**Background**

Pilots who will fly crop sprayers of 25 kg and over have to train on an aircraft of that class. Flying schools want a hexacopter that handles like a working sprayer but carries water, and that puts up with learners. We sell through dealers. They also do the repairs, with hand tools and spares from the shelf.

**Goals**

- Lift 16 kg of water and spray it in flight at 4 litres a minute or more.
- Hover for 8 minutes from a full load, landing with a fifth of the charge left.
- Peak lift of at least 1.7 times the full weight, for gusts and pupils' mistakes.
- One person folds it, unfolds it, and renews water and battery between flights, without tools.
- A dealer can change a damaged arm, motor or propeller with hand tools.
- Sense obstacles ahead and astern and the ground below, and give the pilot a forward view.

**Constraints**

- 1,000 aircraft a year.
- 22.6 kg ready to fly with battery and no water.
- Open, no more than 2.6 x 2.6 m over the rotor discs. Folded with propellers on, no more than 1.9 x 0.7 x 0.9 m high, for a van.
- It must take the schools' 12-cell pack: 44.4 V, 22 Ah, 6 kg, case 184 x 86 x 200 mm, its lower 109 mm tapering by 0.6° a side, with two power and three data contacts under a nose on one long side.
- Outdoor use on grass, in dust and spray: IP53.
- Landings at 2 g, fully loaded.
- We have our own assembly and flight-test shop with light machining. Regular suppliers cover castings, forgings, plastics, rubber, composites, sheet metal, turned and milled parts, springs, harnesses and electronics.

---

**Six discs in a 2.6 m square**

With 16 kg of water on 22.6 kg I start from 38.6 kg, or 379 N: 63 N a rotor in hover. The pack sets the rotor size. A 786 mm propeller takes about 2.2 N m at 2,720 rpm for 65 N. Six of them need 6 x 2.2 x 285 / 44.4 = 85 A at the shafts, or about 104 A after motor and controller losses. Four fifths of 22 Ah then lasts 10 minutes. Propellers of 600 mm would draw about 136 A and give 7.8 minutes, too little. At 900 mm the same layout would grow to 2.63 m, too wide.

One arm points ahead, one aft, and two stand out on each side. I flatten the hexagon by pulling nose and tail in. The side rotors sit at x ±757, y ±409, the others at y -745 and 709. The discs clear each other by 28 to 42 mm, and the whole is 2,300 x 2,240 mm.

**Water through the middle**

A tank on a closed body would put the water's centre near 720 mm, above all the discs, and make a sloping landing tippy. A tank slung underneath sits low, but its fillers end up under the body and every change means dragging 17 kg out between the legs. I let the tank drop through the body instead. A wide head rests on two rails and a narrow sump hangs between them, so the water centres near 510 mm.

The price is a body cut in two, with 158 mm between the halves. The rails carry the bending. With all rotors at their 147 N peak, the front three make 147 x (0.745 + 2 x 0.409) = 230 N m at mid-length, before any relief from weight. Each rail is a 20 x 50 mm extruded 6061-T6 box with 4,080 mm³, so it sees 28 MPa. Where it enters the front frame, 95 N m bears on 51 mm of nylon seat, at least 1.9 kN up and down. The seat's strength has yet to be worked out. The rails also carry the leads past the tank.

The frames are ribbed PA6-GF30 mouldings. A side arm brings 147 x 0.677 = 100 N m to its wall. Over bolt rows 48 mm apart that is 2.1 kN, too much for a 3 mm plastic wall alone, so 10 mm aluminium ties join left and right sockets. The front tie has to pass ahead of the power board and the rear ones behind the battery, so they bend. The lower rear tie is worst: at full thrust 1,920 N x 36.5 mm on 327 mm³, plus 14 MPa of direct pull, makes 229 MPa, if the walls take only the fore-and-aft part. 6061-T6 yields near 275 MPa and would leave only a fifth in hand, so this tie and the front one are milled from 7075-T6 plate, which yields near 460 MPa, twice the 229.

**Folding six arms by hand**

The side arms fold along the body on vertical pins. At one height their tubes would collide, so the front pair lies at 521 mm and the rear pair at 576 mm. That leaves 15 mm between 40 mm tubes. Each folded side arm snaps into a clip on the other half of the body.

Nose and tail arms fold down. A side arm's length would reach the ground from a pin 525 mm up. With 414 mm from socket to shaft, the hanging bell clears the ground by 49 mm.

An open side joint must hold 147 x 0.6005 = 88 N m, or 1.8 kN across a 48.8 mm face. A lever clamp pulls on one side only, and it can work loose unseen. I use a union nut instead: a collar on a 54 x 4.5 mm square thread pulls the arm's face onto the socket all round. It comes off in 3.75 turns, and an O-ring drags on it to keep it from creeping loose. Nylon slackens under load, so how much of the collar's pull lasts through heat and vibration must be measured before release.

The tube is woven carbon, 40 x 1.5 mm. Where it leaves its root it sees 147 x 0.545 = 80 N m on 1,680 mm³, or 48 MPa. Sockets are die-cast A380, turned and reamed where the thread and pin run. Roots and collars are moulded nylon. At 2,000 to 6,000 a year of each, tools are worth having, and shapes get draft and even walls.

A nose arm falls if its collar comes off and nobody holds it. About 1.55 kg dropping 0.42 m is 6.4 J, so it lands on an 8 mm pad of 90 Shore A rubber. Hands and shins aren't spared yet. For them the hinge needs a catch that stops the arm just below level, where a forgotten collar still shows. Its hook has to be worked out: with the arm's weight 0.39 m from the pin it must hold 1.55 x 9.81 x 0.39 = 5.9 N m and the jolt, come free under a thumb, and leave the collar its way.

**From pack to propeller**

The motors drive the propellers directly. A gearbox would add wear and grit traps for no gain, since 100 rpm/V gives 4,440 rpm unloaded and I need 4,080. Hover takes 2.2 N m of the 2.4 N m rating, the peak 5 N m. Controllers in the pods give 25 A without limit against 17 A in hover, and 80 A for 10 s against 57 A.

Each rotor runs on two 6901 bearings with centres 24 mm apart. The shaft's circlip passes the thrust to the lower one, and 147 N is about a tenth of its static rating.

Blades are moulded PA66-CF30, a carbon-filled nylon, and fold on their hub. At peak speed each pulls about 1.8 kN. A 10 mm steel bush, seated in the hub below and in a strap above, takes this in double shear: 1,800 / (2 x 57) = 16 MPa. The bolt inside only clamps. Blade roots are 11 mm thick for bending and fluted from below against voids.

The pack slides into a drained box behind the tank, onto a floating socket good for 180 A, and 400 A for 10 s. AWG8 pairs feed one power board in each half. An AWG12 pair and a throttle pair run inside every arm, with slack in the tube for the fold. Three radars sit on the crossbars and the camera under the nose. A bought 5 litre a minute pump draws through a self-sealing hose fitting, so a filled tank lifts straight out.

**Legs**

Legs are 18 x 2 mm aluminium tube splayed by 20°, with a crossbar 240 mm up. At 41 kg and 2 g each foot takes 200 N. On slippery grass the leg bends by 200 x 0.081 = 16 N m at the crossbar, 45 MPa.

**Building and mending it**

Rails join the frames, then come sockets, ties, legs and electrics. Pods and arms are built on the bench. Each arm hangs on its pin before its collar and pod go on. Covers, propellers, tank and battery come last. To change an arm, a dealer opens the body over its power board, undoes the collar and draws the hinge pin. The leads get their two plugs only after threading, so a new arm needs plugs fitted in place. A pod needs the same, and two blind rivets drilled out. A blade needs the strap off, with both blade bolts and its middle screw.

**What holds and what doesn't**

- Mass of 22.6 kg: missed. My piece list comes to about 25 kg, to be weighed. The figures below use 41 kg all-up. I see no cheap way to lose 2.4 kg, so I ask the buyer: will 25 kg do?
- 16 kg of water: met for lift. Hover rises to 67 N and 2.3 N m, only about 4% under the motor's rating, and that by reckoning. The motor's heat in a fully loaded hover has to be measured; if it runs too hot, it needs a bigger stator. The tank's volume, about 17 litres by rough blocks, is to be proved by filling.
- 8 minutes: met by calculation, 9.7 minutes at about 109 A. To be flown.
- Peak lift: 882 / 402 = 2.2 times. Sag in the pack may bring it near 1.9. To be tested.
- Open size: met, 2,300 x 2,240 mm.
- Folded size: met, about 1,640 x 590 x 813 mm with blades on. The side blades point outward along their arms, and the nose and tail blades must be folded up by hand.
- Folding and turnaround: missed. No step needs a tool. But a nose or tail arm can still drop on whoever folds it, and a full tank is 17 kg to lift by more than 0.4 m, and its handle's opening is only about 63 mm wide, room for three fingers. The tank needs two grips, each for a whole hand, and a new layout of its top, since the filler necks already reach its sides. Where the necks go, and how the grips fit under the 900 mm folded height, has to be worked out. One person's turnaround is then to be tested.
- Repairs: met for propellers. Arms and motors are to be tested with a dealer, since plugs must be fitted and, for a pod, rivets drilled.
- Obstacle sensing and pilot's view: three radars and a camera are fitted; to be tested in flight.
- The pack: fit not shown yet. The box is drawn to the case's size and taper with 0.3 mm to spare a side, which moulding tolerance can use up. The tolerances have to be added up, and the play widened if they exceed it.
- Spray rate and IP53: to be tested.
- 2 g landing: met for the leg tubes, which yield near 275 MPa. Even on one skid, with no help from the crossbar, they see 400 N x 169 mm / 363 mm³ = 186 MPa; moulded joints to be drop-tested.

Two spots worry me. The blade's bore edge may reach about 70 MPa at full throttle, so first blades need an overspeed and endurance run, damp. Damp PA6-GF30 breaks near 110 MPa, too close for a blade that could fly off, so I order the blades' PA66-CF30 to bear 2 x 70 = 140 MPa damp. A dropped nose or tail arm swings an estimated 17 to 18° past vertical, and at the tail the spray nozzle is only 18.5° away, so every batch of pads is checked for hardness on receipt. Half a degree is too little on an estimate, though: the nozzle has to move out of the arm's swing before release. Finally, pulling the pack is the only hard isolation. Whoever does it leans in among rotors that could start, so a label on the rear cover, just behind the pack, tells the pilot to throw the transmitter's kill switch first, from outside the discs. That drops every throttle; whether it holds when the radio link fails is to be tested.

The model below has neither the arm catches nor the tank grips, and its spray nozzle is still too near the tail arm's swing. I won't release it until all three are put right.

design.py (build123d, millimetres) builds the pieces and their assembly, and ends with product, the parts list, where each made piece names the folder of its shop programs. Part 1 of 4:

FILE: design.py
"""Heavy-lift hexacopter trainer: 16 litre drop-in tank, 12S battery, six folding arms.

x is the aircraft's left, y is aft, z is up. Fold pieces are drawn with X along the arm, the hinge on +Y and
the pin along Z; pod pieces with Z on the motor shaft, X outward and z = 0 on the tube's axis.
"""
import functools
import math
from collections import defaultdict, namedtuple

from build123d import *

# ---- Rotor layout
SIDE_X, SIDE_Y, NOSE_Y, TAIL_Y = 757, 409, -745, 709
LOW_Z, MID_Z, HIGH_Z = 521, 553, 576  # arm axes: front side, nose and tail, rear side
FRONT_SWEEP, REAR_SWEEP = -18, 22
SIDE_REACH, END_REACH = 617, 414  # socket face to motor shaft
TUBE_D, TUBE_WALL = 40, 1.5

# ---- Folds
SIDE_SOCKET_L, END_SOCKET_L, SOCKET_R, SOCKET_WIDE, SOCKET_WALL = 60, 44, 29, 44, 2.5
PIN_X, PIN_Y, PIN_D, KNUCKLE_D = -16, 28, 8, 17
SLOT_HALF, CHEEK_Z, SHIM_T, HEEL, HEEL_L = 14, 18, 1, (-1.5, 38), 10
HEEL_PAD, HEEL_PAD_Y = (14, 25, 8), 34.5
SIDE_SLOT_BACK, END_SLOT_BACK = -31.5, PIN_X + PIN_Y - HEEL[1] - HEEL_PAD[2]  # a hanging arm's heel stops on a pad in the slot's back
SPIGOT_D, SPIGOT_L, SPIGOT_RELIEF, SPIGOT_FOOT, SPIGOT_LEAD_IN = 54, 16.5, (49.2, 3.4), 0.8, 1
SPIGOT_PITCH, SPIGOT_CORE, SPIGOT_GROOVE = 4.5, 49.6, 2.5  # square thread 54 x 4.5
ROOT_D, ROOT_NECK_D, ROOT_STEP, ROOT_END, TUBE_START = 48.8, 45, 47, 72, 20
DRAG_RING, DRAG_RING_X, DRAG_GROOVE = (46, 2), 40, 2.7  # an O-ring that the collar squeezes by 15%
RIVET_D, RIVET_HOLE, RIVET_HEAD, RIVET_SINK, ROOT_RIVET_X, POD_RIVET_X = 4, 4.1, 8.4, 1.3, 30, -80
ROOT_RIVET_Z, POD_RIVET_Z = 24, 23.2  # the heads' seats, from the tube's axis
COLLAR_D, COLLAR_START, COLLAR_L, COLLAR_TURNS = 60, 1, 66, 3.75
BOLT_YS, BOLT_Z = (-23, 38.5), 24
SOCKET_BOLTS = [(y, z) for y in BOLT_YS for z in (-BOLT_Z, BOLT_Z)]
POST_AT, POST_PITCH, WING_SCREWS, WING_STOP = (-32, 4), 26, (-23, 17), 7
PLATE_T, PLATE_HOLE, PLATE_CORNER = 2, 26, 6
GROMMET_HOLE, GROMMET_GRIP, FLOOR_HOLE, COAX_Y, COAX_HOLE = 20, 3.5, 12, 24, 10
CLIP_X, FRONT_CLIP_Y, REAR_CLIP_Y, CLIP_HALF, CLIP_FOOT = 200, -121, 87, 8, 4
CLIP_SCREWS = [(-11.5, -27), (11.5, -61)]
HOSE_RING_AT = 244

# ---- Body
FLOOR_Z, FLOOR_T, BODY_X, WALL, WALL_Z, WALL_DRAFT = 483, 3, 127, 3, 560, 0.6
FRONT_BACK, REAR_FRONT, REAR_TOP = -92, 66, 605
NOSE_FACE, TAIL_FACE = NOSE_Y + END_REACH + END_SOCKET_L, TAIL_Y - END_REACH - END_SOCKET_L
RIM = [(-320, 620), (-157, 552), (FRONT_BACK, 556)]  # y, z of the canopy's seat
BROW_Y, COVER_WALL = -293, 2.2
GASKET_GAP, GASKET_T, SPONGE_T = 1.6, 2, 2.4  # solid silicone is squeezed by a fifth, sponge by a third
CANOPY_RIDGE, CANOPY_CORNER = (0, -167, 690), (74, -158, 673)
CANOPY_SCREWS = [(50, -289), (95, -234), (120, -102)]
CHIN_X, CHIN_Y, CHIN_Z = 56, -244, 503
RAIL_X, RAIL_W, RAIL_H, RAIL_WALL, RAIL_FOOT, RAIL_L = 112, 20, 50, 2.5, 6, 286
RIB_TOP, CHEEK_RIB, RIB_T, BOSS_D, PILOT_D, PILOT_L = 494, 530, 2.2, 7, 2.4, 10
COVER_TOP, HUMP_TOP, SHELF_Z, SOCKET_Y, SOCKET_PITCH = 629, 642, 617, 174, 84
TIE_T, TIE_W = 10, 14
BRACE_T, BRACE_BEND, BRACE_TAB, BRACE_X, BRACE_SCREW_X = 3, 3, (15, 32), 72, 64
TANK_STOPS, TANK_PLAY = (34, 52), 0.5  # x of the ribs before and behind the tank

# ---- Battery bay
BATTERY, BATTERY_Y, BATTERY_CORNER, BATTERY_NOSE = (184, 86, 200), 115.5, 8, (112, 30)
BOX_WALL, BOX_GAP, BOX_PLAY, BOX_FLANGE_X, BOX_FLANGE_Y = 2, 1.3, 0.3, 100, 163
BATTERY_Z, WELL_X, WELL_BACK = RIB_TOP + BOX_WALL, BATTERY[0] / 2 + BOX_GAP, BATTERY_Y + BATTERY[1] / 2 + BOX_GAP
BOX_SCREWS, DRAINS, DRAIN_D = [(38, 102), (38, 134)], [(11.5, 102), (63, 134)], 8
PLUG_BODY, PLUG_H, PLUG_FLANGE, PLUG_TAIL, PLUG_FLOAT, PLUG_PIN, PLUG_PIN_X = (56, 15), 37, 5.8, 8, 0.6, (10, 14), 16
CATCH_GAP, CATCH_BITE, LATCH_T, LATCH_W, LATCH_SCREWS = 0.6, 2.5, 4, 18, (11, 22)
TANK_CATCH_T, TANK_CATCH_W, TANK_CATCH_H, TANK_LUG_Y = 3.5, 30, 50, 64.4

# ---- Electrics
BOARD_T, BOARD_CORNER, BOARD_Z = 1.6, 3, 502
POWER_BOARD, POWER_HOLES, FRONT_BOARD_Y, REAR_BOARD_Y = (116, 62), (106, 52), -176, 203
HUB_BOARD, HUB_HOLES, HUB_Y = (76, 22), 68, -111
LAMP_BOARD, LAMP_X = (18, 34), -56.5
TRAY, TRAY_Y, TRAY_T, TRAY_Z = (96, 140), -197, 2, 598
STANDOFF_X, STANDOFF_Y, STANDOFF_L, SHORT_STANDOFF_Y, SHORT_STANDOFF_L, STANDOFF_TAP, STANDOFF_STUD = 41, -133, 100, -230, 45, 12, 10
STANDOFFS, SHORT_STANDOFFS = [[(-STANDOFF_X, y), (STANDOFF_X, y)] for y in (STANDOFF_Y, SHORT_STANDOFF_Y)]
PMU, CONTROLLER, RECEIVER, RTK = (54, 34, 14), (72, 46, 20), (52, 38, 13), (60, 30, 15)
PMU_Y, CONTROLLER_Y, RECEIVER_Y, RTK_Y = -150, -196, -245, -259
PUMP_AT, PUMP_FEET = (-34, 184), (44, 64)
FRONT_GROMMETS, REAR_GROMMETS = [(-60, -112), (60, -112), (66, -222)], [(-106, 166), (-98, 187)]

# ---- Landing gear
SKID_X, SKID_Z, SKID_L, LEG_Y, LEG_SPLAY, GEAR_D, GEAR_WALL = 269, 18, 594, 118, 20, 18, 2
SLEEVE_L, CROSSBAR_Z, CROSSBAR_L, LEG_START, LEG_L = 147, 240, 348, 9, 478
LEG_TOP = (FLOOR_Z - SKID_Z) / math.cos(math.radians(LEG_SPLAY))
LEG_CROSS = (CROSSBAR_Z - SKID_Z) / math.cos(math.radians(LEG_SPLAY))
LEG_TOP_X = SKID_X - LEG_TOP * math.sin(math.radians(LEG_SPLAY))
LEG_BOLTS, LEG_PAD, FLANGE_T, INSERT_L = (-35, -54), 12.8, 4, 8
FLANGE_SCREWS = [(x, side * y) for x, y in ((78, 16), (RAIL_X, 18)) for side in (-1, 1)]
TEE_R, TEE_GAP, TEE_RUN, TEE_BRANCH, TEE_EAR, TEE_EAR_H, TEE_BOSS = 12, 0.4, 18, 38, (33, 14.5), (3.5, 9.8), 12.6
PEG_AT, PEG_D = 22, 5  # a peg in each shell keys the branch tube

# ---- Sensors
RADAR_LEAN, RADAR_HOLES, RADAR_FLANGE, BRACKET_T = 10, (71, 40), 5, 4.4
RADAR_AT, DOWN_RADAR_AT, SADDLE_X, SADDLE_EAR = (0, -32, 26), (0, -13, -23), 24, 14
CAMERA_PIVOT, CAMERA_SCREWS, CAMERA_LUG = (0, -236, 469), 20, 6

# ---- Pods
POD_D, POD_BOTTOM, DECK_Z, DECK_T, TUBE_STOP, CLAMP_END = 88, -20, 5, 3, -56, -103
CLAMP_R, CLAMP_GAP, CLAMP_EAR = 23, 0.5, 5
CLAMP_SCREWS = [(x, y) for x in (-95, -84) for y in (-26, 26)]
LID_SCREW, LID_T, LENS_Z, LENS_SCREW, LENS_H = 37, 3, -23.5, (-52, 13), 10
CARRIER_D, CARRIER_FLANGE, CARRIER_PCD, CARRIER_TOP = 30, 10, 38, 32
BEARING, SHAFT_SEAT, CARRIER_SEAT = (12, 24, 6), 12.01, 23.99  # 6901 with C3 play, on m5 and in M7
STATOR_D, STATOR_H, PHASE_X, ESC = 81, 20, 31, (44, 60, 15)
ESC_X, ESC_TOP, ESC_CORNER = -10, -3, 12
BELL_D, BELL_TOP, BELL_DISC, BELL_LIP, RING_D, RING_BORE, RING_Z = 91, 41, 38.5, 35, 89, 86, 7.5
VANES, VANE_T, VANE_Z, VENT_W = 12, 2.6, 33.5, 14  # the fan under the bell
HUB_SCREW, HUB_FOOT, HUB_PAD, PILOT, PILOT_DEPTH, BLADE_PIVOT = 11, 4, 11.5, 10, 9, 40  # 4 x M3 on a 31 circle
BLADE_ROOT = 11
WASHER_T, WAVE_GAP, STRAP_T, BLADE_LAND = 0.5, 0.8, 4, 0.9
PEAK_THRUST = 147  # N at 5 N m and 4080 rpm; a loaded hover takes 65 N, at 2.2 N m and 2720 rpm
BLADE_START, BLADE_STEP = 5, 23.2
EYE_D, EYE_HEEL, EYE_FACE, EYE_FALL = 28, -10.7, 20.5, 1.2  # beyond the washers the eye's faces slope down into the neck
FLUTE_W, FLUTE_BEND, FLUTE_Y, FLUTE_END = 2, 8, 7.5, 80
SIDE_FLUTE = [(-8, 6.8), (-2.8, 9.6), (1.5, 9.6), (6.5, FLUTE_Y), (FLUTE_END, FLUTE_Y)]  # it bows round the bore's wall
# Flutes under the root: path, the floor's z at the pivot, and its fall in degrees
FLUTES = [([(x, -y) for x, y in SIDE_FLUTE], 1.5, 2), ([(7.6, 0), (FLUTE_END, 0)], 2.2, 1.5), (SIDE_FLUTE, 2.4, 0.5)]
BLADE_CAMBER, BUSH_D, BUSH_BORE, BUSH_SEAT, BUSH_HEAD = 0.048, 10, 5.2, 2.5, (14, 2.5)
# Share of the chord; share of the thickness there in the oval neck, and in the aerofoil
BLADE_FULLNESS = [(0, 0, 0), (0.04, 0.7, 0.42), (0.14, 0.97, 0.82), (0.32, 1, 1), (0.55, 1, 0.84), (0.8, 0.98, 0.42), (0.92, 0.7, 0.17), (1, 0, 0)]
# One row a step, from the root: leading edge y, z; trailing edge y, z; thickness
BLADE = [(12.4, 0, -12.4, -0.4, 10.4), (15, 1, -20, -4.5, 8.2), (17, 4.5, -35, -9.3, 6), (18, 5.5, -42, -12, 4.8), (18, 5.2, -43, -11.8, 4.3),
         (17, 4.5, -41, -9.9, 4.2), (15.5, 3.8, -38, -8, 4), (14, 3.2, -35, -6.5, 3.8), (12.5, 2.7, -32, -5.3, 3.6),
         (11.2, 2.3, -29.5, -4.3, 3.4), (10, 1.9, -27, -3.5, 3.1), (9, 1.6, -24.5, -2.9, 2.9), (8, 1.3, -22, -2.3, 2.7),
         (7.2, 1.1, -19.5, -1.8, 2.5), (6.2, 1, -17, -1.4, 2.2), (3, 0.6, -12, -0.9, 1.6)]

# ---- Tank
TANK_WALL, TANK_ROUND, TANK_SEAT = 2.5, 8, FLOOR_Z + FLOOR_T + RAIL_H
TANK_X, TANK_TOP, TANK_FRONT, TANK_BACK, SUMP_X = 152, 756, -88, 61, 84
NECK_AT, NECK_TILT, NECK_D, NECK_SHOULDER, NECK_TOP, NECK_BORE = (109, -25, 733), 25, 108, 24, 57, 90
OUTLET_Y, OUTLET_D, OUTLET_Z, BARB_Z, BARB_TURN = -2, 35, 130, 121, 135
LEAD, BEAD_START, BEAD_H, GROOVE_W, GROOVE_DEPTH, RELIEF_Z = 6, -16, 1.2, 3, 1.5, -3  # the necks' coarse thread, from the rim
CAP_D, CAP_H, CAP_T, SEAL_T, TETHER_T, TETHER_LUG, TETHER_BEND = 119, 24, 3, 2, 2, 65, 72

PITCH = {3: 0.5, 4: 0.7, 5: 0.8}
SIDES = (1, -1)
CUT, KEEP = Mode.SUBTRACT, Mode.INTERSECT
FRONT = Plane.XZ  # a sketch in x, z; its normal points forward
Bore = namedtuple("Bore", "at along d depth tapped", defaults=(0,))  # depth to the drill's point; tapped: thread depth


# ======================================================================== Features

def tan(degrees):
    return math.tan(math.radians(degrees))


def polar(radius, degrees):
    return radius * math.cos(math.radians(degrees)), radius * math.sin(math.radians(degrees))


def rect(x0, x1, y0, y1):
    return [(x0, y0), (x1, y0), (x1, y1), (x0, y1)]


def grid(size, x=0, y=0):
    return rect(x - size[0] / 2, x + size[0] / 2, y - size[1] / 2, y + size[1] / 2)


def both_sides(half):
    return [*half, *[(-x, y) for x, y in reversed(half) if x]]


def point(place, *at):
    return (place * Pos(*at)).position


def way(place, *along):
    return point(place, *along) - place.position


def outline(points, r=0):
    """A sketch through the points, its corners rounded by r."""
    turning = sum(a[0] * b[1] - b[0] * a[1] for a, b in zip(points, [*points[1:], points[0]]))
    with BuildSketch() as sketch:
        Polygon(*(points if turning > 0 else points[::-1]), align=None)
        if r:
            fillet(sketch.vertices(), r)
    return sketch.sketch


def prism(points, z0, z1, draft=0, r=0, on=Plane.XY, mode=Mode.ADD):
    """Extrudes an outline from z0 to z1 above a plane; it narrows by the draft on the way."""
    sign = 1 if z1 > z0 else -1
    with BuildPart() as block:
        extrude(outline([(x, sign * y) for x, y in points]), abs(z1 - z0), taper=draft)
        if r:
            fillet(block.edges().filter_by(Plane.XY, reverse=True), r)
    solid = Plane(on.origin + on.z_dir * z0, on.x_dir, on.z_dir * sign) * block.part.solid()
    return solid if mode == Mode.PRIVATE else add(solid, mode=mode)


def posts(spots, d, z0, z1, draft=0, on=Plane.XY, mode=Mode.ADD):
    """Round bosses or holes from z0 to z1 above a plane; they narrow by the draft on the way."""
    h, along = abs(z1 - z0), on.z_dir * (1 if z1 > z0 else -1)
    feet = [Plane(on.from_local_coords((x, y, z0)), on.x_dir, along) for x, y in spots]
    return add([Solid.make_cone(d / 2, d / 2 - h * tan(draft), h, foot) if draft else Solid.make_cylinder(d / 2, h, foot)
                for foot in feet], mode=mode)


def turned(profile, on=Plane.XY, mode=Mode.ADD):
    """Revolves a profile of (radius, height) about a plane's normal."""
    with BuildPart() as round_body:
        revolve(Plane.XZ * outline(profile), Axis.Z)
    solid = on * round_body.part.solid()
    return solid if mode == Mode.PRIVATE else add(solid, mode=mode)


def drill(bores):
    """Drilled and tapped holes, with the drill's point."""
    tools = []
    for at, along, d, depth, tapped in bores:
        r = (d - PITCH[d] if tapped else d) / 2
        mouth = [(0, -0.5), (d / 2, -0.5), *([(d / 2, tapped), (r, tapped)] if tapped else [])]
        tools.append(turned([*mouth, (r, depth - 0.6 * r), (0, depth)], Plane(at, z_dir=along), Mode.PRIVATE))
    if tools:
        add(tools, mode=CUT)


def coil(section, z, turns, lead=LEAD):
    """Sweeps a section of (radius, height) up a right-handed helix that starts on +Y."""
    with BuildPart() as thread:
        with BuildLine():
            Helix(lead, lead * turns, section[0][0])
        sweep(Plane.XZ * outline(section), is_frenet=True)
    return Pos(0, 0, z) * Rot(0, 0, 90) * thread.part.solid()


def facet(a, b, c, inside):
    """The plane through three corners, as (point, outward normal)."""
    a = Vector(a)
    normal = (Vector(b) - a).cross(Vector(c) - a).normalized()
    return a, normal if normal.dot(a - Vector(inside)) > 0 else -normal


def faceted(facets, inset=0):
    """A convex body, symmetric in x, trimmed from a block by its facets. With inset: the room inside that wall."""
    with BuildPart() as body:
        Box(2000, 2000, 2000)
        for at, normal in facets:
            normal = Vector(normal).normalized()
            at = Vector(at) - normal * inset
            for side in SIDES if abs(normal.X) > 1e-6 else (1,):
                split(bisect_by=Plane((side * at.X, at.Y, at.Z), z_dir=(side * normal.X, normal.Y, normal.Z)), keep=Keep.BOTTOM)
    return body.part.solid()


def ring(bore, outside, z0, z1):
    with BuildPart() as piece:
        with BuildSketch(Plane.XY.offset(z0)):
            Circle(outside / 2)
            Circle(bore / 2, mode=CUT)
        extrude(amount=z1 - z0)
    return piece.part


# ======================================================================== Skeleton

Arm = namedtuple("Arm", "name pod fold reach socket spin")


def lay_arm(name, x, y, z, heading, roll, spin):
    """roll turns the hinge to its side of the tube; spin 1 is anticlockwise from above, and neighbours turn opposite ways."""
    reach, socket = (SIDE_REACH, SIDE_SOCKET_L) if x else (END_REACH, END_SOCKET_L)
    pod = Pos(x, y, z) * Rot(0, 0, heading)
    return Arm(name, pod, pod * Pos(-reach, 0, 0) * Rot(roll, 0, 0), reach, socket, spin)


# The right-hand pair of propellers takes the hands that a stock hexacopter mixer needs, not the left pair's mirror image
NOSE, FRONT_LEFT, FRONT_RIGHT, TAIL, REAR_LEFT, REAR_RIGHT = ARMS = [
    lay_arm("nose", 0, NOSE_Y, MID_Z, -90, -90, 1),
    lay_arm("front left", SIDE_X, -SIDE_Y, LOW_Z, FRONT_SWEEP, 0, -1),
    lay_arm("front right", -SIDE_X, -SIDE_Y, LOW_Z, 180 - FRONT_SWEEP, 180, -1),
    lay_arm("tail", 0, TAIL_Y, MID_Z, 90, -90, -1),
    lay_arm("rear left", SIDE_X, SIDE_Y, HIGH_Z, REAR_SWEEP, 180, 1),
    lay_arm("rear right", -SIDE_X, SIDE_Y, HIGH_Z, 180 - REAR_SWEEP, 0, 1)]
FRONT_CLIPS = [Pos(side * CLIP_X, FRONT_CLIP_Y, HIGH_Z) * Rot(0, 0, 90 - 90 * side) for side in SIDES]
REAR_CLIPS = [Pos(side * CLIP_X, REAR_CLIP_Y, LOW_Z) * Rot(180, 0, 90 - 90 * side) for side in SIDES]
NECKS = [Pos(side * NECK_AT[0], *NECK_AT[1:]) * Rot(0, 0, 90 - 90 * side) * Rot(0, NECK_TILT, 0) for side in SIDES]
RADAR_SEAT = Pos(*RADAR_AT) * Rot(90 - RADAR_LEAN, 0, 0)
DOWN_RADAR_SEAT = Pos(*DOWN_RADAR_AT) * Rot(180 + WALL_DRAFT, 0, 0)


def flank(arm, y):
    """x, y of the body's flank that carries a left side socket."""
    foot, along = point(arm.fold, -arm.socket, 0, 0), way(arm.fold, 0, 1, 0)
    return foot.X + (y - foot.Y) * along.X / along.Y, y


def rim_z(y):
    (y0, z0), (y1, z1) = RIM[:2] if y < RIM[1][0] else RIM[1:]
    return z0 + (y - y0) * (z1 - z0) / (y1 - y0)


def wall_at(z):
    return WALL + (WALL_Z - z) * tan(WALL_DRAFT)


# ======================================================================== Body

FRONT_PLAN = [(36, NOSE_FACE), flank(FRONT_LEFT, -262), (BODY_X, RIM[1][0]), (BODY_X, FRONT_BACK)]
BROW_PLAN = [(0, RIM[0][0]), flank(FRONT_LEFT, BROW_Y), *FRONT_PLAN[2:]]
REAR_PLAN = [(BODY_X, REAR_FRONT), (BODY_X, 103), flank(REAR_LEFT, 111), flank(REAR_LEFT, 228), (45, TAIL_FACE)]
COVER_PLAN = [(BODY_X + 1, REAR_FRONT), (BODY_X + 1, 96), (202, 137), (175, 205), (102, 229), (46, TAIL_FACE + 1)]
WING_SPOTS = [tuple(point(arm.fold, POST_AT[0], y, 0))[:2] for arm in (REAR_LEFT, REAR_RIGHT) for y in WING_SCREWS]
CREASE, CHEEK_TOP, BROW_CORNER = (*FRONT_PLAN[0], 589), (*FRONT_PLAN[1], 546), (*BROW_PLAN[1], rim_z(BROW_Y) - 4)
SOCKET_TOP = SOCKET_R - (SIDE_SOCKET_L + POST_AT[0]) * tan(WALL_DRAFT)


def above_rim(lift=0, mode=CUT):
    """All that lies over the canopy's seat."""
    line = [(y, rim_z(y) + lift) for y in (-420, RIM[1][0], 0)]
    return prism([*line, (0, 800), (-420, 800)], -250, 250, on=Plane.YZ, mode=mode)


def nose_skin(inside=False):
    """The front frame as a solid, or the room in it. Side cores form the outer walls, so only the inner ones lean."""
    lean = -tan(WALL_DRAFT) if inside else 0
    middle = (0, -200, 600)

    def wall(a, b):
        at, normal = facet((*a, WALL_Z), (*b, WALL_Z), (*b, 0), middle)
        return at, normal + (0, 0, lean)

    shared = [wall(BROW_PLAN[1], FRONT_PLAN[1]), wall(*FRONT_PLAN[2:]), wall(FRONT_PLAN[3], (0, FRONT_BACK)), ((0, 0, 660), (0, 0, 1))]
    tub = [wall((0, NOSE_FACE), FRONT_PLAN[0]), wall(*FRONT_PLAN[:2]), ((0, 0, FLOOR_Z), (0, 0, -1))]
    tip = (0, RIM[0][0], RIM[0][1] - 3)
    brow = [wall(*BROW_PLAN[:2]), ((0, 0, 530), (0, 0, -1))]
    chin = [*brow, facet(CREASE, (0, *CREASE[1:]), tip, middle), facet(CREASE, BROW_CORNER, tip, middle)]
    with BuildPart() as skin:
        for facets in (tub, chin, [*brow, facet(CREASE, CHEEK_TOP, BROW_CORNER, middle)]):
            add(faceted(shared + facets, WALL * inside))
        grow = WALL * inside  # the camera's niche
        prism(rect(-CHIN_X - grow, CHIN_X + grow, -330, CHIN_Y + grow), FLOOR_Z - 1, CHIN_Z + grow, 2, mode=CUT)
    return skin.part


def ribs(lines, top=RIB_TOP):
    """Floor ribs, taken out of a frame's room."""
    add([prism(rect(0, math.dist(a, b), -RIB_T / 2, RIB_T / 2), FLOOR_Z + 2, top, WALL_DRAFT,
               on=Plane(a, Vector(b) - Vector(a), (0, 0, 1)), mode=Mode.PRIVATE) for a, b in lines], mode=CUT)


def mirrored(lines):
    return [[(side * x, y) for x, y in line] for line in lines for side in SIDES]


def rail_windows(y0, y1, mode=CUT):
    """In flight each rail bears on the roof of its window, and with its end on the floor."""
    return [prism(grid((RAIL_W + 0.8, RAIL_H + 0.3 + 2 * abs(y1 - y0) * tan(WALL_DRAFT)), side * RAIL_X, FLOOR_Z + FLOOR_T + RAIL_H / 2),
                  -y0, -y1, WALL_DRAFT, on=FRONT, mode=mode) for side in SIDES]


def flange_spots(y, under_rail):
    """A leg's outer screws go into the rail, the inner ones into inserts."""
    return both_sides([(x, y + dy) for x, dy in FLANGE_SCREWS if (x == RAIL_X) == under_rail])


def tank_stops(wall, face, z0, z1):
    """Ribs on a frame's wall, each with a lead-in, that take the tank's fore-and-aft load"""
    out = math.copysign(1, face - wall)
    crest = face - out * TANK_PLAY
    rib = faceted([((0, crest, 0), (0, out, 0)), ((0, wall - out, 0), (0, -out, 0)), ((1.3, crest, 0), (1, out * tan(2), 0)),
                   ((0, crest, z0), (0, out * tan(2), -1)), ((0, wall, z1), (0, 2 * out, 1))])
    add([Pos(side * x, 0, 0) * rib for x in TANK_STOPS for side in SIDES])


def frame_bores(arms, clips):
    """Bolt and cable holes behind each socket, and the seats of the clips' inserts."""
    holes = [(0, 0, GROMMET_HOLE), *[(y, z, 5.5) for y, z in SOCKET_BOLTS]]
    return [*[Bore(point(arm.fold, -arm.socket, y, z), way(arm.fold, -1, 0, 0), d, 4.5 + 0.3 * d)
              for arm in arms for y, z, d in holes + [(COAX_Y, 0, COAX_HOLE)] * (arm in (FRONT_LEFT, FRONT_RIGHT))],
            *[Bore(point(clip, BODY_X - CLIP_X, y, z), way(clip, -1, 0, 0), 4, 6.5) for clip in clips for y, z in CLIP_SCREWS]]


FRONT_BORES, REAR_BORES = frame_bores(ARMS[:3], FRONT_CLIPS), frame_bores(ARMS[3:], REAR_CLIPS)
TUNNEL_END, PIER_CORE = FRONT_BACK - 15, (4.4, 44)  # the tall piers are cored from below


def pilot_floor(y):
    """The rear piers' holes run on down to the rails' tunnels, and core them."""
    return TANK_SEAT + 4 if y > TUNNEL_END else rim_z(y) - PILOT_L


def front_room():
    """The inside of the front frame, less its ribs and bosses"""
    with BuildPart() as room:
        add(nose_skin(inside=True))
        ribs([[(-x, y), (x, y)] for x, y in ((45, HUB_Y), (45, -133), (130, -150), (100, FRONT_BOARD_Y), (95, -202), (45, -214))])
        ribs([[(0, -90), (0, CHIN_Y)]])
        ribs(mirrored([[(27, -90), (27, CHIN_Y)], [(53, -150), (53, CHIN_Y)], [(80, -150), (80, -270)]]))
        ribs(mirrored([[(CHIN_X, -246), (102, -246)]]), CHEEK_RIB)
        posts([*grid(POWER_HOLES, 0, FRONT_BOARD_Y), *both_sides([(HUB_HOLES / 2, HUB_Y)])], BOSS_D, FLOOR_Z, BOARD_Z, 1, mode=CUT)
        posts(flange_spots(-LEG_Y, False), 10, FLOOR_Z, FLOOR_Z + INSERT_L, 1, mode=CUT)
        posts(both_sides([(CAMERA_SCREWS, CAMERA_PIVOT[1])]), BOSS_D + 1, FLOOR_Z, RIB_TOP + 1, 1, mode=CUT)
        posts(STANDOFFS, BOSS_D + 3, FLOOR_Z, TRAY_Z - STANDOFF_L, 1, mode=CUT)
        for side in SIDES:
            prism(rect(side * 98, side * 130, TUNNEL_END, -88), FLOOR_Z, TANK_SEAT + 3.5, WALL_DRAFT, mode=CUT)
            for (x, y), turn, foot in zip(CANOPY_SCREWS, (-72, FRONT_SWEEP, 0), (580, FLOOR_Z, TANK_SEAT + 1)):  # piers for the canopy's screws
                half, (u, v) = 2.9 + (rim_z(y) - foot) * tan(0.5), polar(1, turn)
                prism(rect(-half - 0.5, 16, -half, half), foot, rim_z(y) + 12, 0.52, 2, Plane((side * x, y, 0), (side * u, v, 0), (0, 0, 1)), CUT)
    return room.part


def make_front_frame(drilled=True):
    with BuildPart() as frame:
        add(nose_skin())
        add(front_room(), mode=CUT)
        above_rim()
        for side in SIDES:  # a raised panel with louvre ribs on each cheek, and a bead from it to the brow
            foot, heel = [Vector(side * x, y) for x, y in FRONT_PLAN[:2]]
            cheek = Plane(foot, (heel - foot) * side, (heel - foot).cross(Vector(0, 0, side)))
            prism([(side * u, z) for u, z in ((14, 552), (16, 530), (30, 490), (62, 490), (60, 535), (50, 552))], -0.2, 1, 50, on=cheek)
            for x in (66, 73, 80):
                y = NOSE_FACE + (x - 36) * (FRONT_PLAN[1][1] - NOSE_FACE) / (FRONT_PLAN[1][0] - 36)
                prism(grid((4, 42), side * x, 517), -y - 1, -y + 3.5, 10, on=FRONT)
            crease, low, high = [Vector(side * x, y, z) for x, y, z in (CREASE, CHEEK_TOP, BROW_CORNER)]
            temple = Plane(low, high - low, facet(crease, low, high, (0, -200, 600))[1])
            prism([(u, side * v) for u, v in ((8, 3), (58, 3), (55, 11), (14, 11))], -0.2, 1, 60, on=temple)
        tank_stops(FRONT_BACK, TANK_FRONT, FLOOR_Z + 8, TANK_SEAT + 16)
        rail_windows(FRONT_BACK + 1, TUNNEL_END - 1)
        posts(both_sides(CANOPY_SCREWS[1:2]), PIER_CORE[0], FLOOR_Z, FLOOR_Z + PIER_CORE[1], WALL_DRAFT, mode=CUT)
        for x, y in both_sides(CANOPY_SCREWS):
            posts([(x, y)], PILOT_D, rim_z(y) + 3, pilot_floor(y), mode=CUT)
        posts([*grid(POWER_HOLES, 0, FRONT_BOARD_Y), *both_sides([(HUB_HOLES / 2, HUB_Y)])], PILOT_D, BOARD_Z, FLOOR_Z + FLOOR_T + 2, mode=CUT)
        posts(both_sides([(CAMERA_SCREWS, CAMERA_PIVOT[1])]), PILOT_D, FLOOR_Z, FLOOR_Z + 9, mode=CUT)
        posts(STANDOFFS, 4.5, FLOOR_Z, TRAY_Z - STANDOFF_L, mode=CUT)
        posts(flange_spots(-LEG_Y, True), 4.5, FLOOR_Z, FLOOR_Z + FLOOR_T, mode=CUT)
        posts(flange_spots(-LEG_Y, False), 5, FLOOR_Z, FLOOR_Z + INSERT_L, mode=CUT)
        posts(FRONT_GROMMETS, FLOOR_HOLE, FLOOR_Z, FLOOR_Z + FLOOR_T, mode=CUT)
        drill(FRONT_BORES if drilled else [])
    return frame.part


def rear_well():
    with BuildPart() as well:
        with BuildSketch():
            add(outline([(x, -y) for x, y in both_sides(REAR_PLAN)]))
            offset(amount=-wall_at(REAR_TOP), kind=Kind.INTERSECTION)
        extrude(amount=REAR_TOP - FLOOR_Z - FLOOR_T, taper=WALL_DRAFT)
    return Pos(0, 0, REAR_TOP) * Rot(180, 0, 0) * well.part.solid()


def rear_room():
    """The inside of the rear frame, less its ribs and bosses"""
    with BuildPart() as room:
        add(rear_well())
        ribs([[(-98, y), (98, y)] for y in (86, 118)] + [[(-64, y), (64, y)] for y in (177, 229)])
        ribs([[(-115, REAR_BOARD_Y), (115, REAR_BOARD_Y)], [(0, 60), (0, 255)], *mirrored([[(53, 60), (53, 255)], [(23, 60), (23, 255)]])])
        ribs([[(-94, WELL_BACK - 2), (94, WELL_BACK - 2)], *mirrored([[(90, 60), (90, WELL_BACK)]])])  # under the battery box's walls
        ribs(mirrored([[(RAIL_X + RAIL_W / 2 + 0.4, y), (150, y)] for y in (120, 131, 142)]), 520)  # hang the rails' ends from the walls
        posts(grid(POWER_HOLES, 0, REAR_BOARD_Y), BOSS_D, FLOOR_Z, BOARD_Z, 1, mode=CUT)
        posts(flange_spots(LEG_Y, False), 10, FLOOR_Z, FLOOR_Z + INSERT_L, 1, mode=CUT)
        posts(grid(PUMP_FEET, *PUMP_AT), BOSS_D + 2, FLOOR_Z, RIB_TOP - 0.5, 1, mode=CUT)
    return room.part


def box_notch(mode=CUT):
    """The battery box's flange lies in the front wall, flush with its top"""
    return prism(grid((2 * BOX_FLANGE_X + 0.6, 10), 0, REAR_FRONT + 4), REAR_TOP + 1, REAR_TOP - BOX_WALL, 2, mode=mode)


def make_rear_frame(drilled=True):
    with BuildPart() as frame:
        prism(both_sides(REAR_PLAN), FLOOR_Z, REAR_TOP)
        add(rear_room(), mode=CUT)
        for side in SIDES:  # a lattice of ribs over each rail's seat
            prism(grid((29, 47), REAR_FRONT + 17, 511), side * (BODY_X - 1), side * (BODY_X + 3), 2, on=Plane.YZ)
            for y, z in [(REAR_FRONT + 8 + 9 * i, 494.5 + 11 * k) for i in range(3) for k in range(4)]:
                prism(grid((7, 9), y, z), side * (BODY_X + 3), side * BODY_X, 2, on=Plane.YZ, mode=CUT)
        tank_stops(REAR_FRONT, TANK_BACK, TANK_SEAT + 8, REAR_TOP - 10)
        box_notch()
        rail_windows(REAR_FRONT - 1, REAR_FRONT + 5)
        posts(grid(POWER_HOLES, 0, REAR_BOARD_Y), PILOT_D, BOARD_Z, BOARD_Z - PILOT_L, mode=CUT)
        posts(grid(PUMP_FEET, *PUMP_AT), PILOT_D, FLOOR_Z, FLOOR_Z + 8, mode=CUT)
        posts(flange_spots(LEG_Y, True), 4.5, FLOOR_Z, FLOOR_Z + FLOOR_T, mode=CUT)
        posts(flange_spots(LEG_Y, False), 5, FLOOR_Z, FLOOR_Z + INSERT_L, mode=CUT)
        posts(both_sides(DRAINS), DRAIN_D + 0.2, FLOOR_Z, FLOOR_Z + FLOOR_T, mode=CUT)
        posts(both_sides(BOX_SCREWS), 3.2, FLOOR_Z, FLOOR_Z + FLOOR_T, mode=CUT)
        posts(REAR_GROMMETS, FLOOR_HOLE, FLOOR_Z, FLOOR_Z + FLOOR_T, mode=CUT)
        drill(REAR_BORES if drilled else [])
    return frame.part


RAIL_BORES = [Bore((0, end * LEG_Y + y, 0), (0, 0, 1), 4, 12, 8.5) for end in SIDES for x, y in FLANGE_SCREWS if x == RAIL_X]
RAIL_OUTLINE = rect(-RAIL_W / 2, RAIL_W / 2, 0, RAIL_H)
RAIL_DUCT = rect(RAIL_WALL - RAIL_W / 2, RAIL_W / 2 - RAIL_WALL, RAIL_FOOT, RAIL_H - RAIL_WALL)


def make_rail():
    with BuildPart() as rail:
        with BuildSketch(FRONT):
            add(outline(RAIL_OUTLINE))
            add(outline(RAIL_DUCT), mode=CUT)
        extrude(amount=RAIL_L / 2, both=True)
        drill(RAIL_BORES)
    return rail.part


LINER, LINER_T, LINER_L, LINER_LIP = (RAIL_W - 2 * RAIL_WALL, RAIL_H - RAIL_WALL - RAIL_FOOT), 1, 6, 2


def make_rail_liner():
    """Pushed into a rail's mouth, it keeps the leads off the sawn edge. Drawn with Z into the rail"""
    w, h = LINER
    with BuildPart() as liner:
        prism(grid((w + 2 * LINER_LIP, h + 2 * LINER_LIP)), 0, -LINER_LIP, 2, 2)
        prism(grid((w + 0.06, h + 0.06)), 0, LINER_L, 0.5, 1.5)
        prism(grid((w - 2 * LINER_T, h - 2 * LINER_T)), -LINER_LIP, LINER_L, 0.5, 1, mode=CUT)
        chamfer(liner.faces().sort_by(Axis.Z)[0].inner_wires()[0].edges(), 1)
    return liner.part


def catch_outline(height, thick, tab, lean=0):
    """A sprung blade from z = 0 with a square hook, its lead-in and a thumb tab; x = 0 is the face of what it catches."""
    foot, back = CATCH_GAP + height * tan(WALL_DRAFT), CATCH_GAP + thick
    return [(foot, 0), (CATCH_GAP, height), (-CATCH_BITE, height), (0.05 - CATCH_BITE, height + 1.5), (CATCH_GAP, height + 8),
            (CATCH_GAP + 0.3 + lean, height + tab), (back - 0.4 + lean, height + tab), (back - 0.1, height + 7), (foot + thick, 0)]


TANK_CATCH, TANK_CATCH_OUTLINE = Plane((0, TANK_LUG_Y, REAR_TOP), (0, 1, 0), (1, 0, 0)), catch_outline(TANK_CATCH_H, TANK_CATCH_T, 13)


def box_form(grow, z0, z1, mode=Mode.ADD):
    """The pack's tapered outline, grown all round, from z0 down to z1."""
    grow += (z0 - REAR_TOP) * tan(WALL_DRAFT)
    return prism(grid((BATTERY[0] + 2 * grow, BATTERY[1] + 2 * grow), 0, BATTERY_Y), z0, z1, WALL_DRAFT, BATTERY_CORNER + grow, mode=mode)


def make_battery_box():
    """Guides the pack onto its socket, drains past the electrics, and carries the tank's catch"""
    front, floor = TANK_LUG_Y + CATCH_GAP + TANK_CATCH_H * tan(WALL_DRAFT), FLOOR_Z + FLOOR_T
    with BuildPart() as guides:
        for x in (-68, -24, 24, 68):
            prism(grid((3.6, BATTERY[1] + 10), x, BATTERY_Y), RIB_TOP + 1, REAR_TOP - 1, 0.5)
        for y in (-24, 24):
            prism(grid((BATTERY[0] + 10, 3.6), 0, BATTERY_Y + y), RIB_TOP + 1, REAR_TOP - 1, 0.5)
        box_form(BOX_GAP + 0.5, REAR_TOP, RIB_TOP, KEEP)
        box_form(BOX_PLAY, REAR_TOP, BATTERY_Z, CUT)
        prism(grid((BATTERY[0] + 3.2, BATTERY[1] + 3.2), 0, BATTERY_Y), REAR_TOP, REAR_TOP - 10, 10, mode=CUT)  # lead-in
    with BuildPart() as catch:
        prism(TANK_CATCH_OUTLINE, -TANK_CATCH_W, TANK_CATCH_W, on=TANK_CATCH)
        prism(grid((TANK_CATCH_W, 40), 0, TANK_LUG_Y), REAR_TOP, REAR_TOP + TANK_CATCH_H + 20, 2, mode=KEEP)
    with BuildPart() as box:
        box_form(BOX_GAP + BOX_WALL, REAR_TOP, RIB_TOP)
        prism(rect(-BOX_FLANGE_X, BOX_FLANGE_X, front, BOX_FLANGE_Y), REAR_TOP, REAR_TOP - BOX_WALL, 2)
        fillet([e for e in box.edges().filter_by(Plane.XY, reverse=True) if e.center().Y > BOX_FLANGE_Y - 1], 6)
        for side in SIDES:  # lips hook over the frame's wall
            prism(rect(side * 30, side * 90, REAR_FRONT - 2.3, REAR_FRONT - 0.1), REAR_TOP, REAR_TOP - 8, 1)
        box_form(BOX_GAP, REAR_TOP, BATTERY_Z, CUT)
        add([guides.part, catch.part])
        posts(both_sides(BOX_SCREWS), BOSS_D, RIB_TOP, floor, 1)
        posts(both_sides(BOX_SCREWS), PILOT_D, floor, RIB_TOP, mode=CUT)
        posts(both_sides(DRAINS), DRAIN_D, RIB_TOP, FLOOR_Z, 0.5)
        posts(both_sides(DRAINS), DRAIN_D - 3.4, BATTERY_Z, FLOOR_Z, 0.5, mode=CUT)
    return box.part


NOSE_Z = REAR_TOP + PLUG_H + 0.5  # the underside of the pack's nose
LATCH_H = NOSE_Z + BATTERY_NOSE[1] - SHELF_Z
LATCH = Pos(-BATTERY_NOSE[0] / 2, SOCKET_Y, SHELF_Z) * Rot(0, 0, 180)
LATCH_TOE, LATCH_BORES = LATCH_SCREWS[1] + 6, [Bore((x, 0, 0), (0, 0, 1), 3.4, LATCH_T + 2) for x in LATCH_SCREWS]
LATCH_SPOTS = [tuple(point(LATCH, x, 0, 0))[:2] for x in LATCH_SCREWS]


def make_battery_latch(drilled=True):
    """Snaps over the pack's nose beside the contacts; 25 N on its tab frees the pack"""
    heel = CATCH_GAP + LATCH_T
    foot = [(heel + 0.4, LATCH_T + 2), (heel + 2.4, LATCH_T), (LATCH_TOE, LATCH_T), (LATCH_TOE, 0)]
    with BuildPart() as latch:
        prism([*catch_outline(LATCH_H, LATCH_T, 22, 3)[:-1], *foot], 0, LATCH_W / 2, WALL_DRAFT, on=FRONT)
        mirror(about=Plane.XZ)
        drill(LATCH_BORES if drilled else [])
    return latch.part


def canopy_skin(inset=0):
    tip, brow, knee, heel = [(x, y, rim_z(y) + GASKET_GAP) for x, y in BROW_PLAN]
    corners = [(tip, brow, CANOPY_RIDGE), (brow, knee, CANOPY_CORNER), (knee, heel, CANOPY_CORNER), (heel, (0, *heel[1:]), CANOPY_RIDGE)]
    land = ((0, FRONT_BACK - 1, heel[2]), (0, 1, tan(2)))
    return faceted([*[facet(*three, (0, -200, 600)) for three in corners], land, ((0, 0, 530), (0, 0, -1))], inset)


def canopy_seat(y):
    return rim_z(y) + GASKET_GAP + 3.5


def make_canopy():
    with BuildPart() as room:
        add(canopy_skin(COVER_WALL))
        for x, y in both_sides(CANOPY_SCREWS):
            posts([(x, y)], 11.5, rim_z(y) + 45, rim_z(y) - 8, 1, mode=CUT)
    with BuildPart() as canopy:
        add(canopy_skin())
        add(room.part, mode=CUT)
        above_rim(GASKET_GAP, KEEP)
        for x, y in both_sides(CANOPY_SCREWS):
            posts([(x, y)], 7.2, canopy_seat(y) + 35, canopy_seat(y), 1, mode=CUT)
            posts([(x, y)], 3.2, canopy_seat(y), rim_z(y) - 3, mode=CUT)
    return canopy.part

def make_canopy_gasket():
    with BuildPart() as gasket:
        with BuildSketch(Plane.XY.offset(540)):
            edge = add(outline(both_sides(BROW_PLAN)))
            offset(edge, -3.5, kind=Kind.INTERSECTION, mode=CUT)
            with Locations(*both_sides(CANOPY_SCREWS[:1])):
                Rectangle(6, 13, align=(Align.CENTER, Align.MAX))
            with Locations(*both_sides(CANOPY_SCREWS)):
                Circle(5.5)
                Circle(1.7, mode=CUT)
        extrude(amount=100)
        above_rim(0, KEEP)
        above_rim(GASKET_T)
    return gasket.part


def cover_skin(inset=0):
    """The ridge round the battery and the hump behind it, or the room under them."""
    z = REAR_TOP + GASKET_GAP
    ridge = [(BODY_X, REAR_FRONT), (BODY_X, 112), (100, 227), (45, TAIL_FACE), (0, TAIL_FACE)]
    hump = [(72, 186), (72, 222), (44, TAIL_FACE - 1), (0, TAIL_FACE - 1)]

    def slopes(line, lean):
        walls = [facet((*a, z + 3), (*b, z + 3), (*b, 0), (0, 200, z)) for a, b in zip(line, line[1:])]
        return [*[(at, normal + (0, 0, tan(lean))) for at, normal in walls], ((0, 0, z - 2 * inset), (0, 0, -1))]

    with BuildPart() as skin:
        add(faceted([*slopes(ridge, 15), *slopes([(x + 12 * bool(x), y + 12 * (y > 200)) for x, y in ridge], 48)[:-1],
                     ((0, REAR_FRONT + 0.5, z), (0, -1, 0.1)), ((0, 0, COVER_TOP), (0, 0, 1))], inset))
        add(faceted([*slopes(hump, 22), ((0, 186, z), (0, -1, 0.2)), ((0, 0, HUMP_TOP), (0, 0, 1))], inset))
        half = BATTERY[0] / 2 + 2.5 + inset
        prism(rect(-half, half, 40, 188 + inset), HUMP_TOP + 1, SHELF_Z - inset, 2, mode=CUT)
        prism(rect(-half + 1.2, half - 1.2, 40, WELL_BACK + 0.6 + inset), SHELF_Z + 1, z - 8, 2, mode=CUT)
    return skin.part


def make_rear_cover():
    z = REAR_TOP + GASKET_GAP
    with BuildPart() as cover:
        prism(both_sides(COVER_PLAN), z, z + 2.5, 3)
        prism(rect(-BATTERY[0] / 2 - 2, BATTERY[0] / 2 + 2, 40, WELL_BACK + 1.5), z - 1, z + 3, mode=CUT)
        add(cover_skin())
        add(cover_skin(COVER_WALL), mode=CUT)
        posts(WING_SPOTS, WING_STOP, z + 1, HIGH_Z + SOCKET_TOP, 2)  # stops that set the gasket's squeeze
        posts(WING_SPOTS, 3.4, z - 3, z + 3, mode=CUT)
        posts(LATCH_SPOTS, BOSS_D + 0.6, SHELF_Z - 1, REAR_TOP, 1)  # the latch is screwed through these to the upper tie
        posts(LATCH_SPOTS, 3.6, REAR_TOP, SHELF_Z, WALL_DRAFT, mode=CUT)
        prism(grid([side + 6 for side in PLUG_BODY], 0, SOCKET_Y), SHELF_Z - 1, SHELF_Z + 6, 2, 5)  # a coaming keeps rain from the socket's opening
        prism(grid([side + 2 for side in PLUG_BODY], 0, SOCKET_Y), SHELF_Z + 6, z, 2, 3, mode=CUT)
    return cover.part


GASKET_EDGE = both_sides([(WELL_X, WELL_BACK), (WELL_X, REAR_FRONT), *COVER_PLAN])
GASKET_WINDOW = both_sides([(BOX_FLANGE_X, BOX_FLANGE_Y), (BOX_FLANGE_X, REAR_FRONT + 5), (121, REAR_FRONT + 5), (121, 160), (96, 223), (44, TAIL_FACE - 6)])
PLUG_COLLAR, PLUG_COLLAR_H = (66, 21), SHELF_Z - COVER_WALL - GASKET_GAP - REAR_TOP


def make_cover_gasket():
    """A closed ring: round the frame's rim, and back along the battery box's flange."""
    with BuildPart() as gasket:
        with BuildSketch():
            add(outline(GASKET_EDGE))
            add(outline(GASKET_WINDOW), mode=CUT)
            with Locations(*WING_SPOTS):
                Circle(WING_STOP / 2 + 0.5, mode=CUT)
        extrude(amount=SPONGE_T)
    return gasket.part


def make_socket_gasket():
    with BuildPart() as gasket:
        with BuildSketch():
            RectangleRounded(*PLUG_COLLAR, 5)
            RectangleRounded(*PLUG_BODY, 4, mode=CUT)
        extrude(amount=SPONGE_T)
    return gasket.part


def make_tray():
    with BuildPart() as tray:
        with BuildSketch():
            RectangleRounded(*TRAY, 5)
            with Locations(*[(x, y - TRAY_Y) for x, y in STANDOFFS + SHORT_STANDOFFS]):
                Circle(2.25, mode=CUT)
            with Locations(*[(0, y - TRAY_Y) for y in (PMU_Y, CONTROLLER_Y, RECEIVER_Y)]):
                Circle(9, mode=CUT)
        extrude(amount=TRAY_T)
    return tray.part


# ======================================================================== Folds

ALONG = Plane.YZ  # a sketch in y, z; its normal runs along the arm
SPIGOT_BORE, SPIGOT_CONE, PIN_HEAD_D, LUG_L = 43, 3, 11, 11.5
THREAD_START = SPIGOT_PITCH / 4  # both ends of the ridge run out in the knuckle's slot, and leave no feather edge


def knuckle_slot(back, mode=CUT):
    half = SLOT_HALF + (SPIGOT_L + 2 - PIN_X) * tan(WALL_DRAFT)
    return prism(rect(8, 70, -half, half), SPIGOT_L + 2, back, WALL_DRAFT, on=ALONG, mode=mode)


def pin_pocket(side, mode=CUT):
    """The cored recess for the pin's head or its screw."""
    r = PIN_HEAD_D / 2 + 0.3
    return turned([(0, CHEEK_Z), (r, CHEEK_Z), (r + 2, 70), (0, 70)], Plane((PIN_X, PIN_Y, 0), (1, 0, 0), (0, 0, side)), mode)


def finish_socket(length, slot_back, machined, bores):
    """The spigot that the lock collar screws onto, the knuckle's slot, and the cored leads of the bolt holes."""
    r, relief, start = SPIGOT_D / 2, SPIGOT_RELIEF[0] / 2, SPIGOT_FOOT + SPIGOT_RELIEF[1]
    spigot = [(relief, 0), (relief, start), (r, start), (r, SPIGOT_L - SPIGOT_LEAD_IN), (ROOT_D / 2, SPIGOT_L)] if machined else [(r + 0.6, 0), (r + 0.3, SPIGOT_L)]
    with BuildPart() as stub:
        turned([(0, 0), *spigot, (0, SPIGOT_L)])
        for k in range(4 * machined):
            add(coil(rect(SPIGOT_CORE / 2, r + 1, 0, SPIGOT_GROOVE), THREAD_START + k * SPIGOT_PITCH, 1, SPIGOT_PITCH), mode=CUT)
        if machined:
            posts([(0, 0)], SPIGOT_D + 1.2, 0, SPIGOT_FOOT)
    add(ALONG * stub.part.solid())
    turned([(0, -6), (SPIGOT_BORE / 2 - 0.6, -6), (SPIGOT_BORE / 2, SPIGOT_L - SPIGOT_CONE), (SPIGOT_BORE / 2 + 1, SPIGOT_L), (0, SPIGOT_L)], ALONG, CUT)
    knuckle_slot(slot_back)
    for side in SIDES:
        pin_pocket(side)
    posts(SOCKET_BOLTS, 3.8, -length, LUG_L + 0.5 - length, 1.5, ALONG, CUT)
    if machined:
        posts([(PIN_X, PIN_Y)], PIN_D, -SOCKET_R, SOCKET_R, mode=CUT)
        drill(bores)


def bolt_bores(length):
    return [Bore((-length, y, z), (1, 0, 0), 5, 17, 13) for y, z in SOCKET_BOLTS]


SIDE_SOCKET_BORES = [*bolt_bores(SIDE_SOCKET_L),
                     *[Bore((POST_AT[0], y, side * SOCKET_TOP), (0, 0, -side), 3, 9, 7)
                       for side in SIDES for y in (*WING_SCREWS, POST_AT[1] - POST_PITCH / 2)],
                     *[Bore((*POST_AT, side * SOCKET_TOP), (0, 0, -side), 10, 8) for side in SIDES]]
END_SOCKET_BORES = bolt_bores(END_SOCKET_L)


def side_socket_room():
    y, z, x = SOCKET_WIDE - SOCKET_WALL, SOCKET_R - SOCKET_WALL, -SIDE_SOCKET_L
    with BuildPart() as room:
        prism(rect(-36 + SOCKET_WALL, y, -z, z), x, -4, 1.3, 3, ALONG)
        split(bisect_by=Plane((x, -36 + SOCKET_WALL + 1, 0), z_dir=(-tan(7), 1, 0)))
        prism(rect(13, 50, -CHEEK_Z - 0.3, CHEEK_Z + 0.3), 0, SIDE_SLOT_BACK - 3, 1, 2, ALONG, CUT)
        for side in SIDES:  # corner piers for the bolts
            prism(rect(-60, -17, side * 19.4, side * 40), 0, x - 1, 0.8, 3, ALONG, CUT)
            prism(rect(34.1, 60, side * 14, side * 40), 0, x - 1, 0.8, 2, ALONG, CUT)
            for at in (WING_SCREWS[1], POST_AT[1] - POST_PITCH / 2):  # ribs give the M3 holes a diameter and a half of thread
                prism(rect(at - 3.5, at + 3.5, side * 23.7, side * 40), 0, x - 1, 0.8, 1, ALONG, CUT)
    return room.part


def make_side_socket(machined=True):
    with BuildPart() as socket:
        prism(rect(-40, SOCKET_WIDE, -SOCKET_R, SOCKET_R), -SIDE_SOCKET_L, 0, WALL_DRAFT, on=ALONG)
        split(bisect_by=Plane((-SIDE_SOCKET_L, -36, 0), z_dir=(-tan(7), 1, 0)))
        fillet([e for e in socket.edges() if abs(e.center().X + SIDE_SOCKET_L / 2) < 1], 3)
        add(side_socket_room(), mode=CUT)
        finish_socket(SIDE_SOCKET_L, SIDE_SLOT_BACK, machined, SIDE_SOCKET_BORES)
    return socket.part


CHEEK_POCKETS = [(x, y) for x in (-26.5, -5.5) for y in (23, 29.5, 36)]


def cheek_pockets(side):
    return [prism(grid((6, 6), x, y), side * (SOCKET_R + 2), side * (CHEEK_Z - 0.5), 3, 1, mode=Mode.PRIVATE) for x, y in CHEEK_POCKETS]


def end_socket_rooms():
    return [turned([(0, -END_SOCKET_L), (24.5, -END_SOCKET_L), (23.2, -5), (0, -5)], ALONG, Mode.PRIVATE),
            prism(rect(27.5, 39, -17, 17), -END_SOCKET_L, END_SLOT_BACK - 4.5, 2, 2, ALONG, Mode.PRIVATE)]


def make_end_socket(machined=True):
    x = -END_SOCKET_L
    with BuildPart() as socket:
        prism(rect(-30, SOCKET_WIDE, -SOCKET_R, SOCKET_R), x, x + 4, 2, 6, ALONG)
        posts([(0, 0)], SPIGOT_D + 3, x + 1, 0, 0.8, ALONG)
        posts([polar(SPIGOT_D / 2 + 0.4, 180 + turn) for turn in (-28, -18, 18, 28)], 4.4, x + 1, 0, 0.8, ALONG)  # beads along the barrel
        prism(rect(5, 42, -21, 21), x + 1, -0.5, 0.8, 2, ALONG)
        for y, z in SOCKET_BOLTS:  # lugs that run in to the barrel
            prism(rect(-14, 4.6, -4.6, 4.6), 1, LUG_L, 2, 4.1, Plane((x, y, z), (0, min(y, 0), z), (1, 0, 0)))
        add([*end_socket_rooms(), *cheek_pockets(1), *cheek_pockets(-1)], mode=CUT)
        finish_socket(END_SOCKET_L, END_SLOT_BACK, machined, END_SOCKET_BORES)
    return socket.part


def make_heel_pad():
    """Hard rubber, 90 Shore A: takes the fall of a nose or tail arm that is let go"""
    with BuildPart() as pad:
        extrude(outline(grid(HEEL_PAD), 2), HEEL_PAD[2])
    return pad.part


PLATE_OUTLINE = rect(-SOCKET_R, SOCKET_WIDE, -SOCKET_R + 0.5, SOCKET_R - 0.5)


def make_backing_plate():
    with BuildPart() as plate:
        with BuildSketch():
            add(outline(PLATE_OUTLINE, PLATE_CORNER))
            Circle(PLATE_HOLE / 2, mode=CUT)
            with Locations(*SOCKET_BOLTS):
                Circle(2.75, mode=CUT)
            with Locations((COAX_Y, 0)):
                Circle(COAX_HOLE / 2 + 1.5, mode=CUT)
        extrude(amount=PLATE_T)
    return plate.part


# Ties join left and right sockets bolt to bolt, so that the arms' moments cancel without bending the walls
Tie = namedtuple("Tie", "arm z y corner_x")
FRONT_TIE, LOWER_TIE, UPPER_TIE = Tie(FRONT_LEFT, LOW_Z + BOLT_Z, -223, 74), Tie(REAR_LEFT, HIGH_Z - BOLT_Z, 183, 106), Tie(REAR_LEFT, HIGH_Z + BOLT_Z, 183, 106)
TIES = {"Front tie": FRONT_TIE, "Lower tie": LOWER_TIE, "Upper tie": UPPER_TIE}
SOCKET_SPOTS, BRACE_SCREWS = both_sides([(SOCKET_PITCH / 2, SOCKET_Y)]), both_sides([(BRACE_SCREW_X, SHORT_STANDOFF_Y)])
SOCKET_SEAT_BORES = [Bore((x, y, TIE_T), (0, 0, -1), 3, TIE_T + 3, TIE_T + 1.5) for x, y in SOCKET_SPOTS + LATCH_SPOTS]
BRACE_SEAT_BORES = [Bore((x, y, TIE_T), (0, 0, -1), 4, TIE_T + 4, TIE_T + 1.5) for x, y in SHORT_STANDOFFS + BRACE_SCREWS]


def on_tie(tie, inward, y):
    """x, y on a tie's left end, measured inward from the backing plate."""
    return tuple(point(tie.arm.fold, -tie.arm.socket - wall_at(tie.z - TIE_T / 2) - PLATE_T - inward, y, 0))[:2]


def tie_bores(tie):
    out = way(tie.arm.fold, 1, 0, 0)
    return [*[Bore((side * x, y, TIE_T / 2), (side * out.X, out.Y, 0), 5.3, TIE_W + 3) for x, y in (on_tie(tie, TIE_W, y) for y in BOLT_YS) for side in SIDES],
            *(SOCKET_SEAT_BORES if tie is UPPER_TIE else BRACE_SEAT_BORES if tie is FRONT_TIE else [])]


def tie_outline(tie):
    (x0, y0), (x1, y1) = on_tie(tie, TIE_W, SOCKET_WIDE), on_tie(tie, TIE_W, 0)
    half = [(tie.corner_x, tie.y + math.copysign(TIE_W, tie.y)), on_tie(tie, 0, -32), on_tie(tie, 0, SOCKET_WIDE), (x0, y0),
            (x0 + (tie.y - y0) * (x1 - x0) / (y1 - y0), tie.y)]
    with BuildSketch() as flat:
        if tie is UPPER_TIE:  # lugs for the battery's socket and latch, and a bow that props the tail wall
            half += rect(SOCKET_PITCH / 2 - 6, 5 - LATCH_SPOTS[1][0], tie.y, SOCKET_Y - 6)[1:] + [(SOCKET_PITCH / 2 - 6, tie.y)]
            tail = TAIL_FACE - wall_at(tie.z - TIE_T / 2) - 0.1
            add(outline(both_sides([(42, tail), (96, 224), *half]), 1.5))
            add(outline(both_sides([(40, tail - 11), (87, 217), (95, tie.y + TIE_W)]), 5), mode=CUT)
        else:
            add(outline(both_sides(half), 1.5))
    return flat.sketch


def tie_bar(tie):
    with BuildPart() as bar:
        extrude(tie_outline(tie), TIE_T)
        drill(tie_bores(tie))
    return bar.part


def make_front_tie():
    return tie_bar(FRONT_TIE)


def make_lower_tie():
    return tie_bar(LOWER_TIE)


def make_upper_tie():
    return tie_bar(UPPER_TIE)


BRACE_Z, BRACE_ANGLE = FRONT_TIE.z + TIE_T / 2, 90 - WALL_DRAFT
BRACE_AXIS_Z = BRACE_Z + BRACE_T + BRACE_BEND
BRACE_AXIS_Y = NOSE_FACE + wall_at(BRACE_AXIS_Z) + PLATE_T + BRACE_T + BRACE_BEND
BRACE_EYE = MID_Z - BOLT_YS[0] - BRACE_AXIS_Z


def brace_foot():
    (inner, outer), back = BRACE_TAB, FRONT_TIE.y
    with BuildSketch() as foot:
        add(outline(both_sides([(inner - 5, back - TIE_W - 6), (inner, back - TIE_W - 11), (inner, BRACE_AXIS_Y), (outer, BRACE_AXIS_Y),
                                (outer, BRACE_AXIS_Y + 3), (BRACE_X, back - TIE_W), (BRACE_X, back)])))
        with Locations(*SHORT_STANDOFFS, *BRACE_SCREWS):
            Circle(2.15, mode=CUT)
    return foot.sketch


def brace_tabs():
    """As they lie before bending, from the bend's end."""
    with BuildSketch() as tabs:
        for side in SIDES:
            add(outline(rect(*[side * x for x in BRACE_TAB], BRACE_AXIS_Y, BRACE_AXIS_Y - BRACE_EYE - 7)))
        fillet(tabs.vertices().group_by(Axis.Y)[0], 4)
        with Locations(*both_sides([(BOLT_Z, BRACE_AXIS_Y - BRACE_EYE)])):
            Circle(2.75, mode=CUT)
    return tabs.sketch
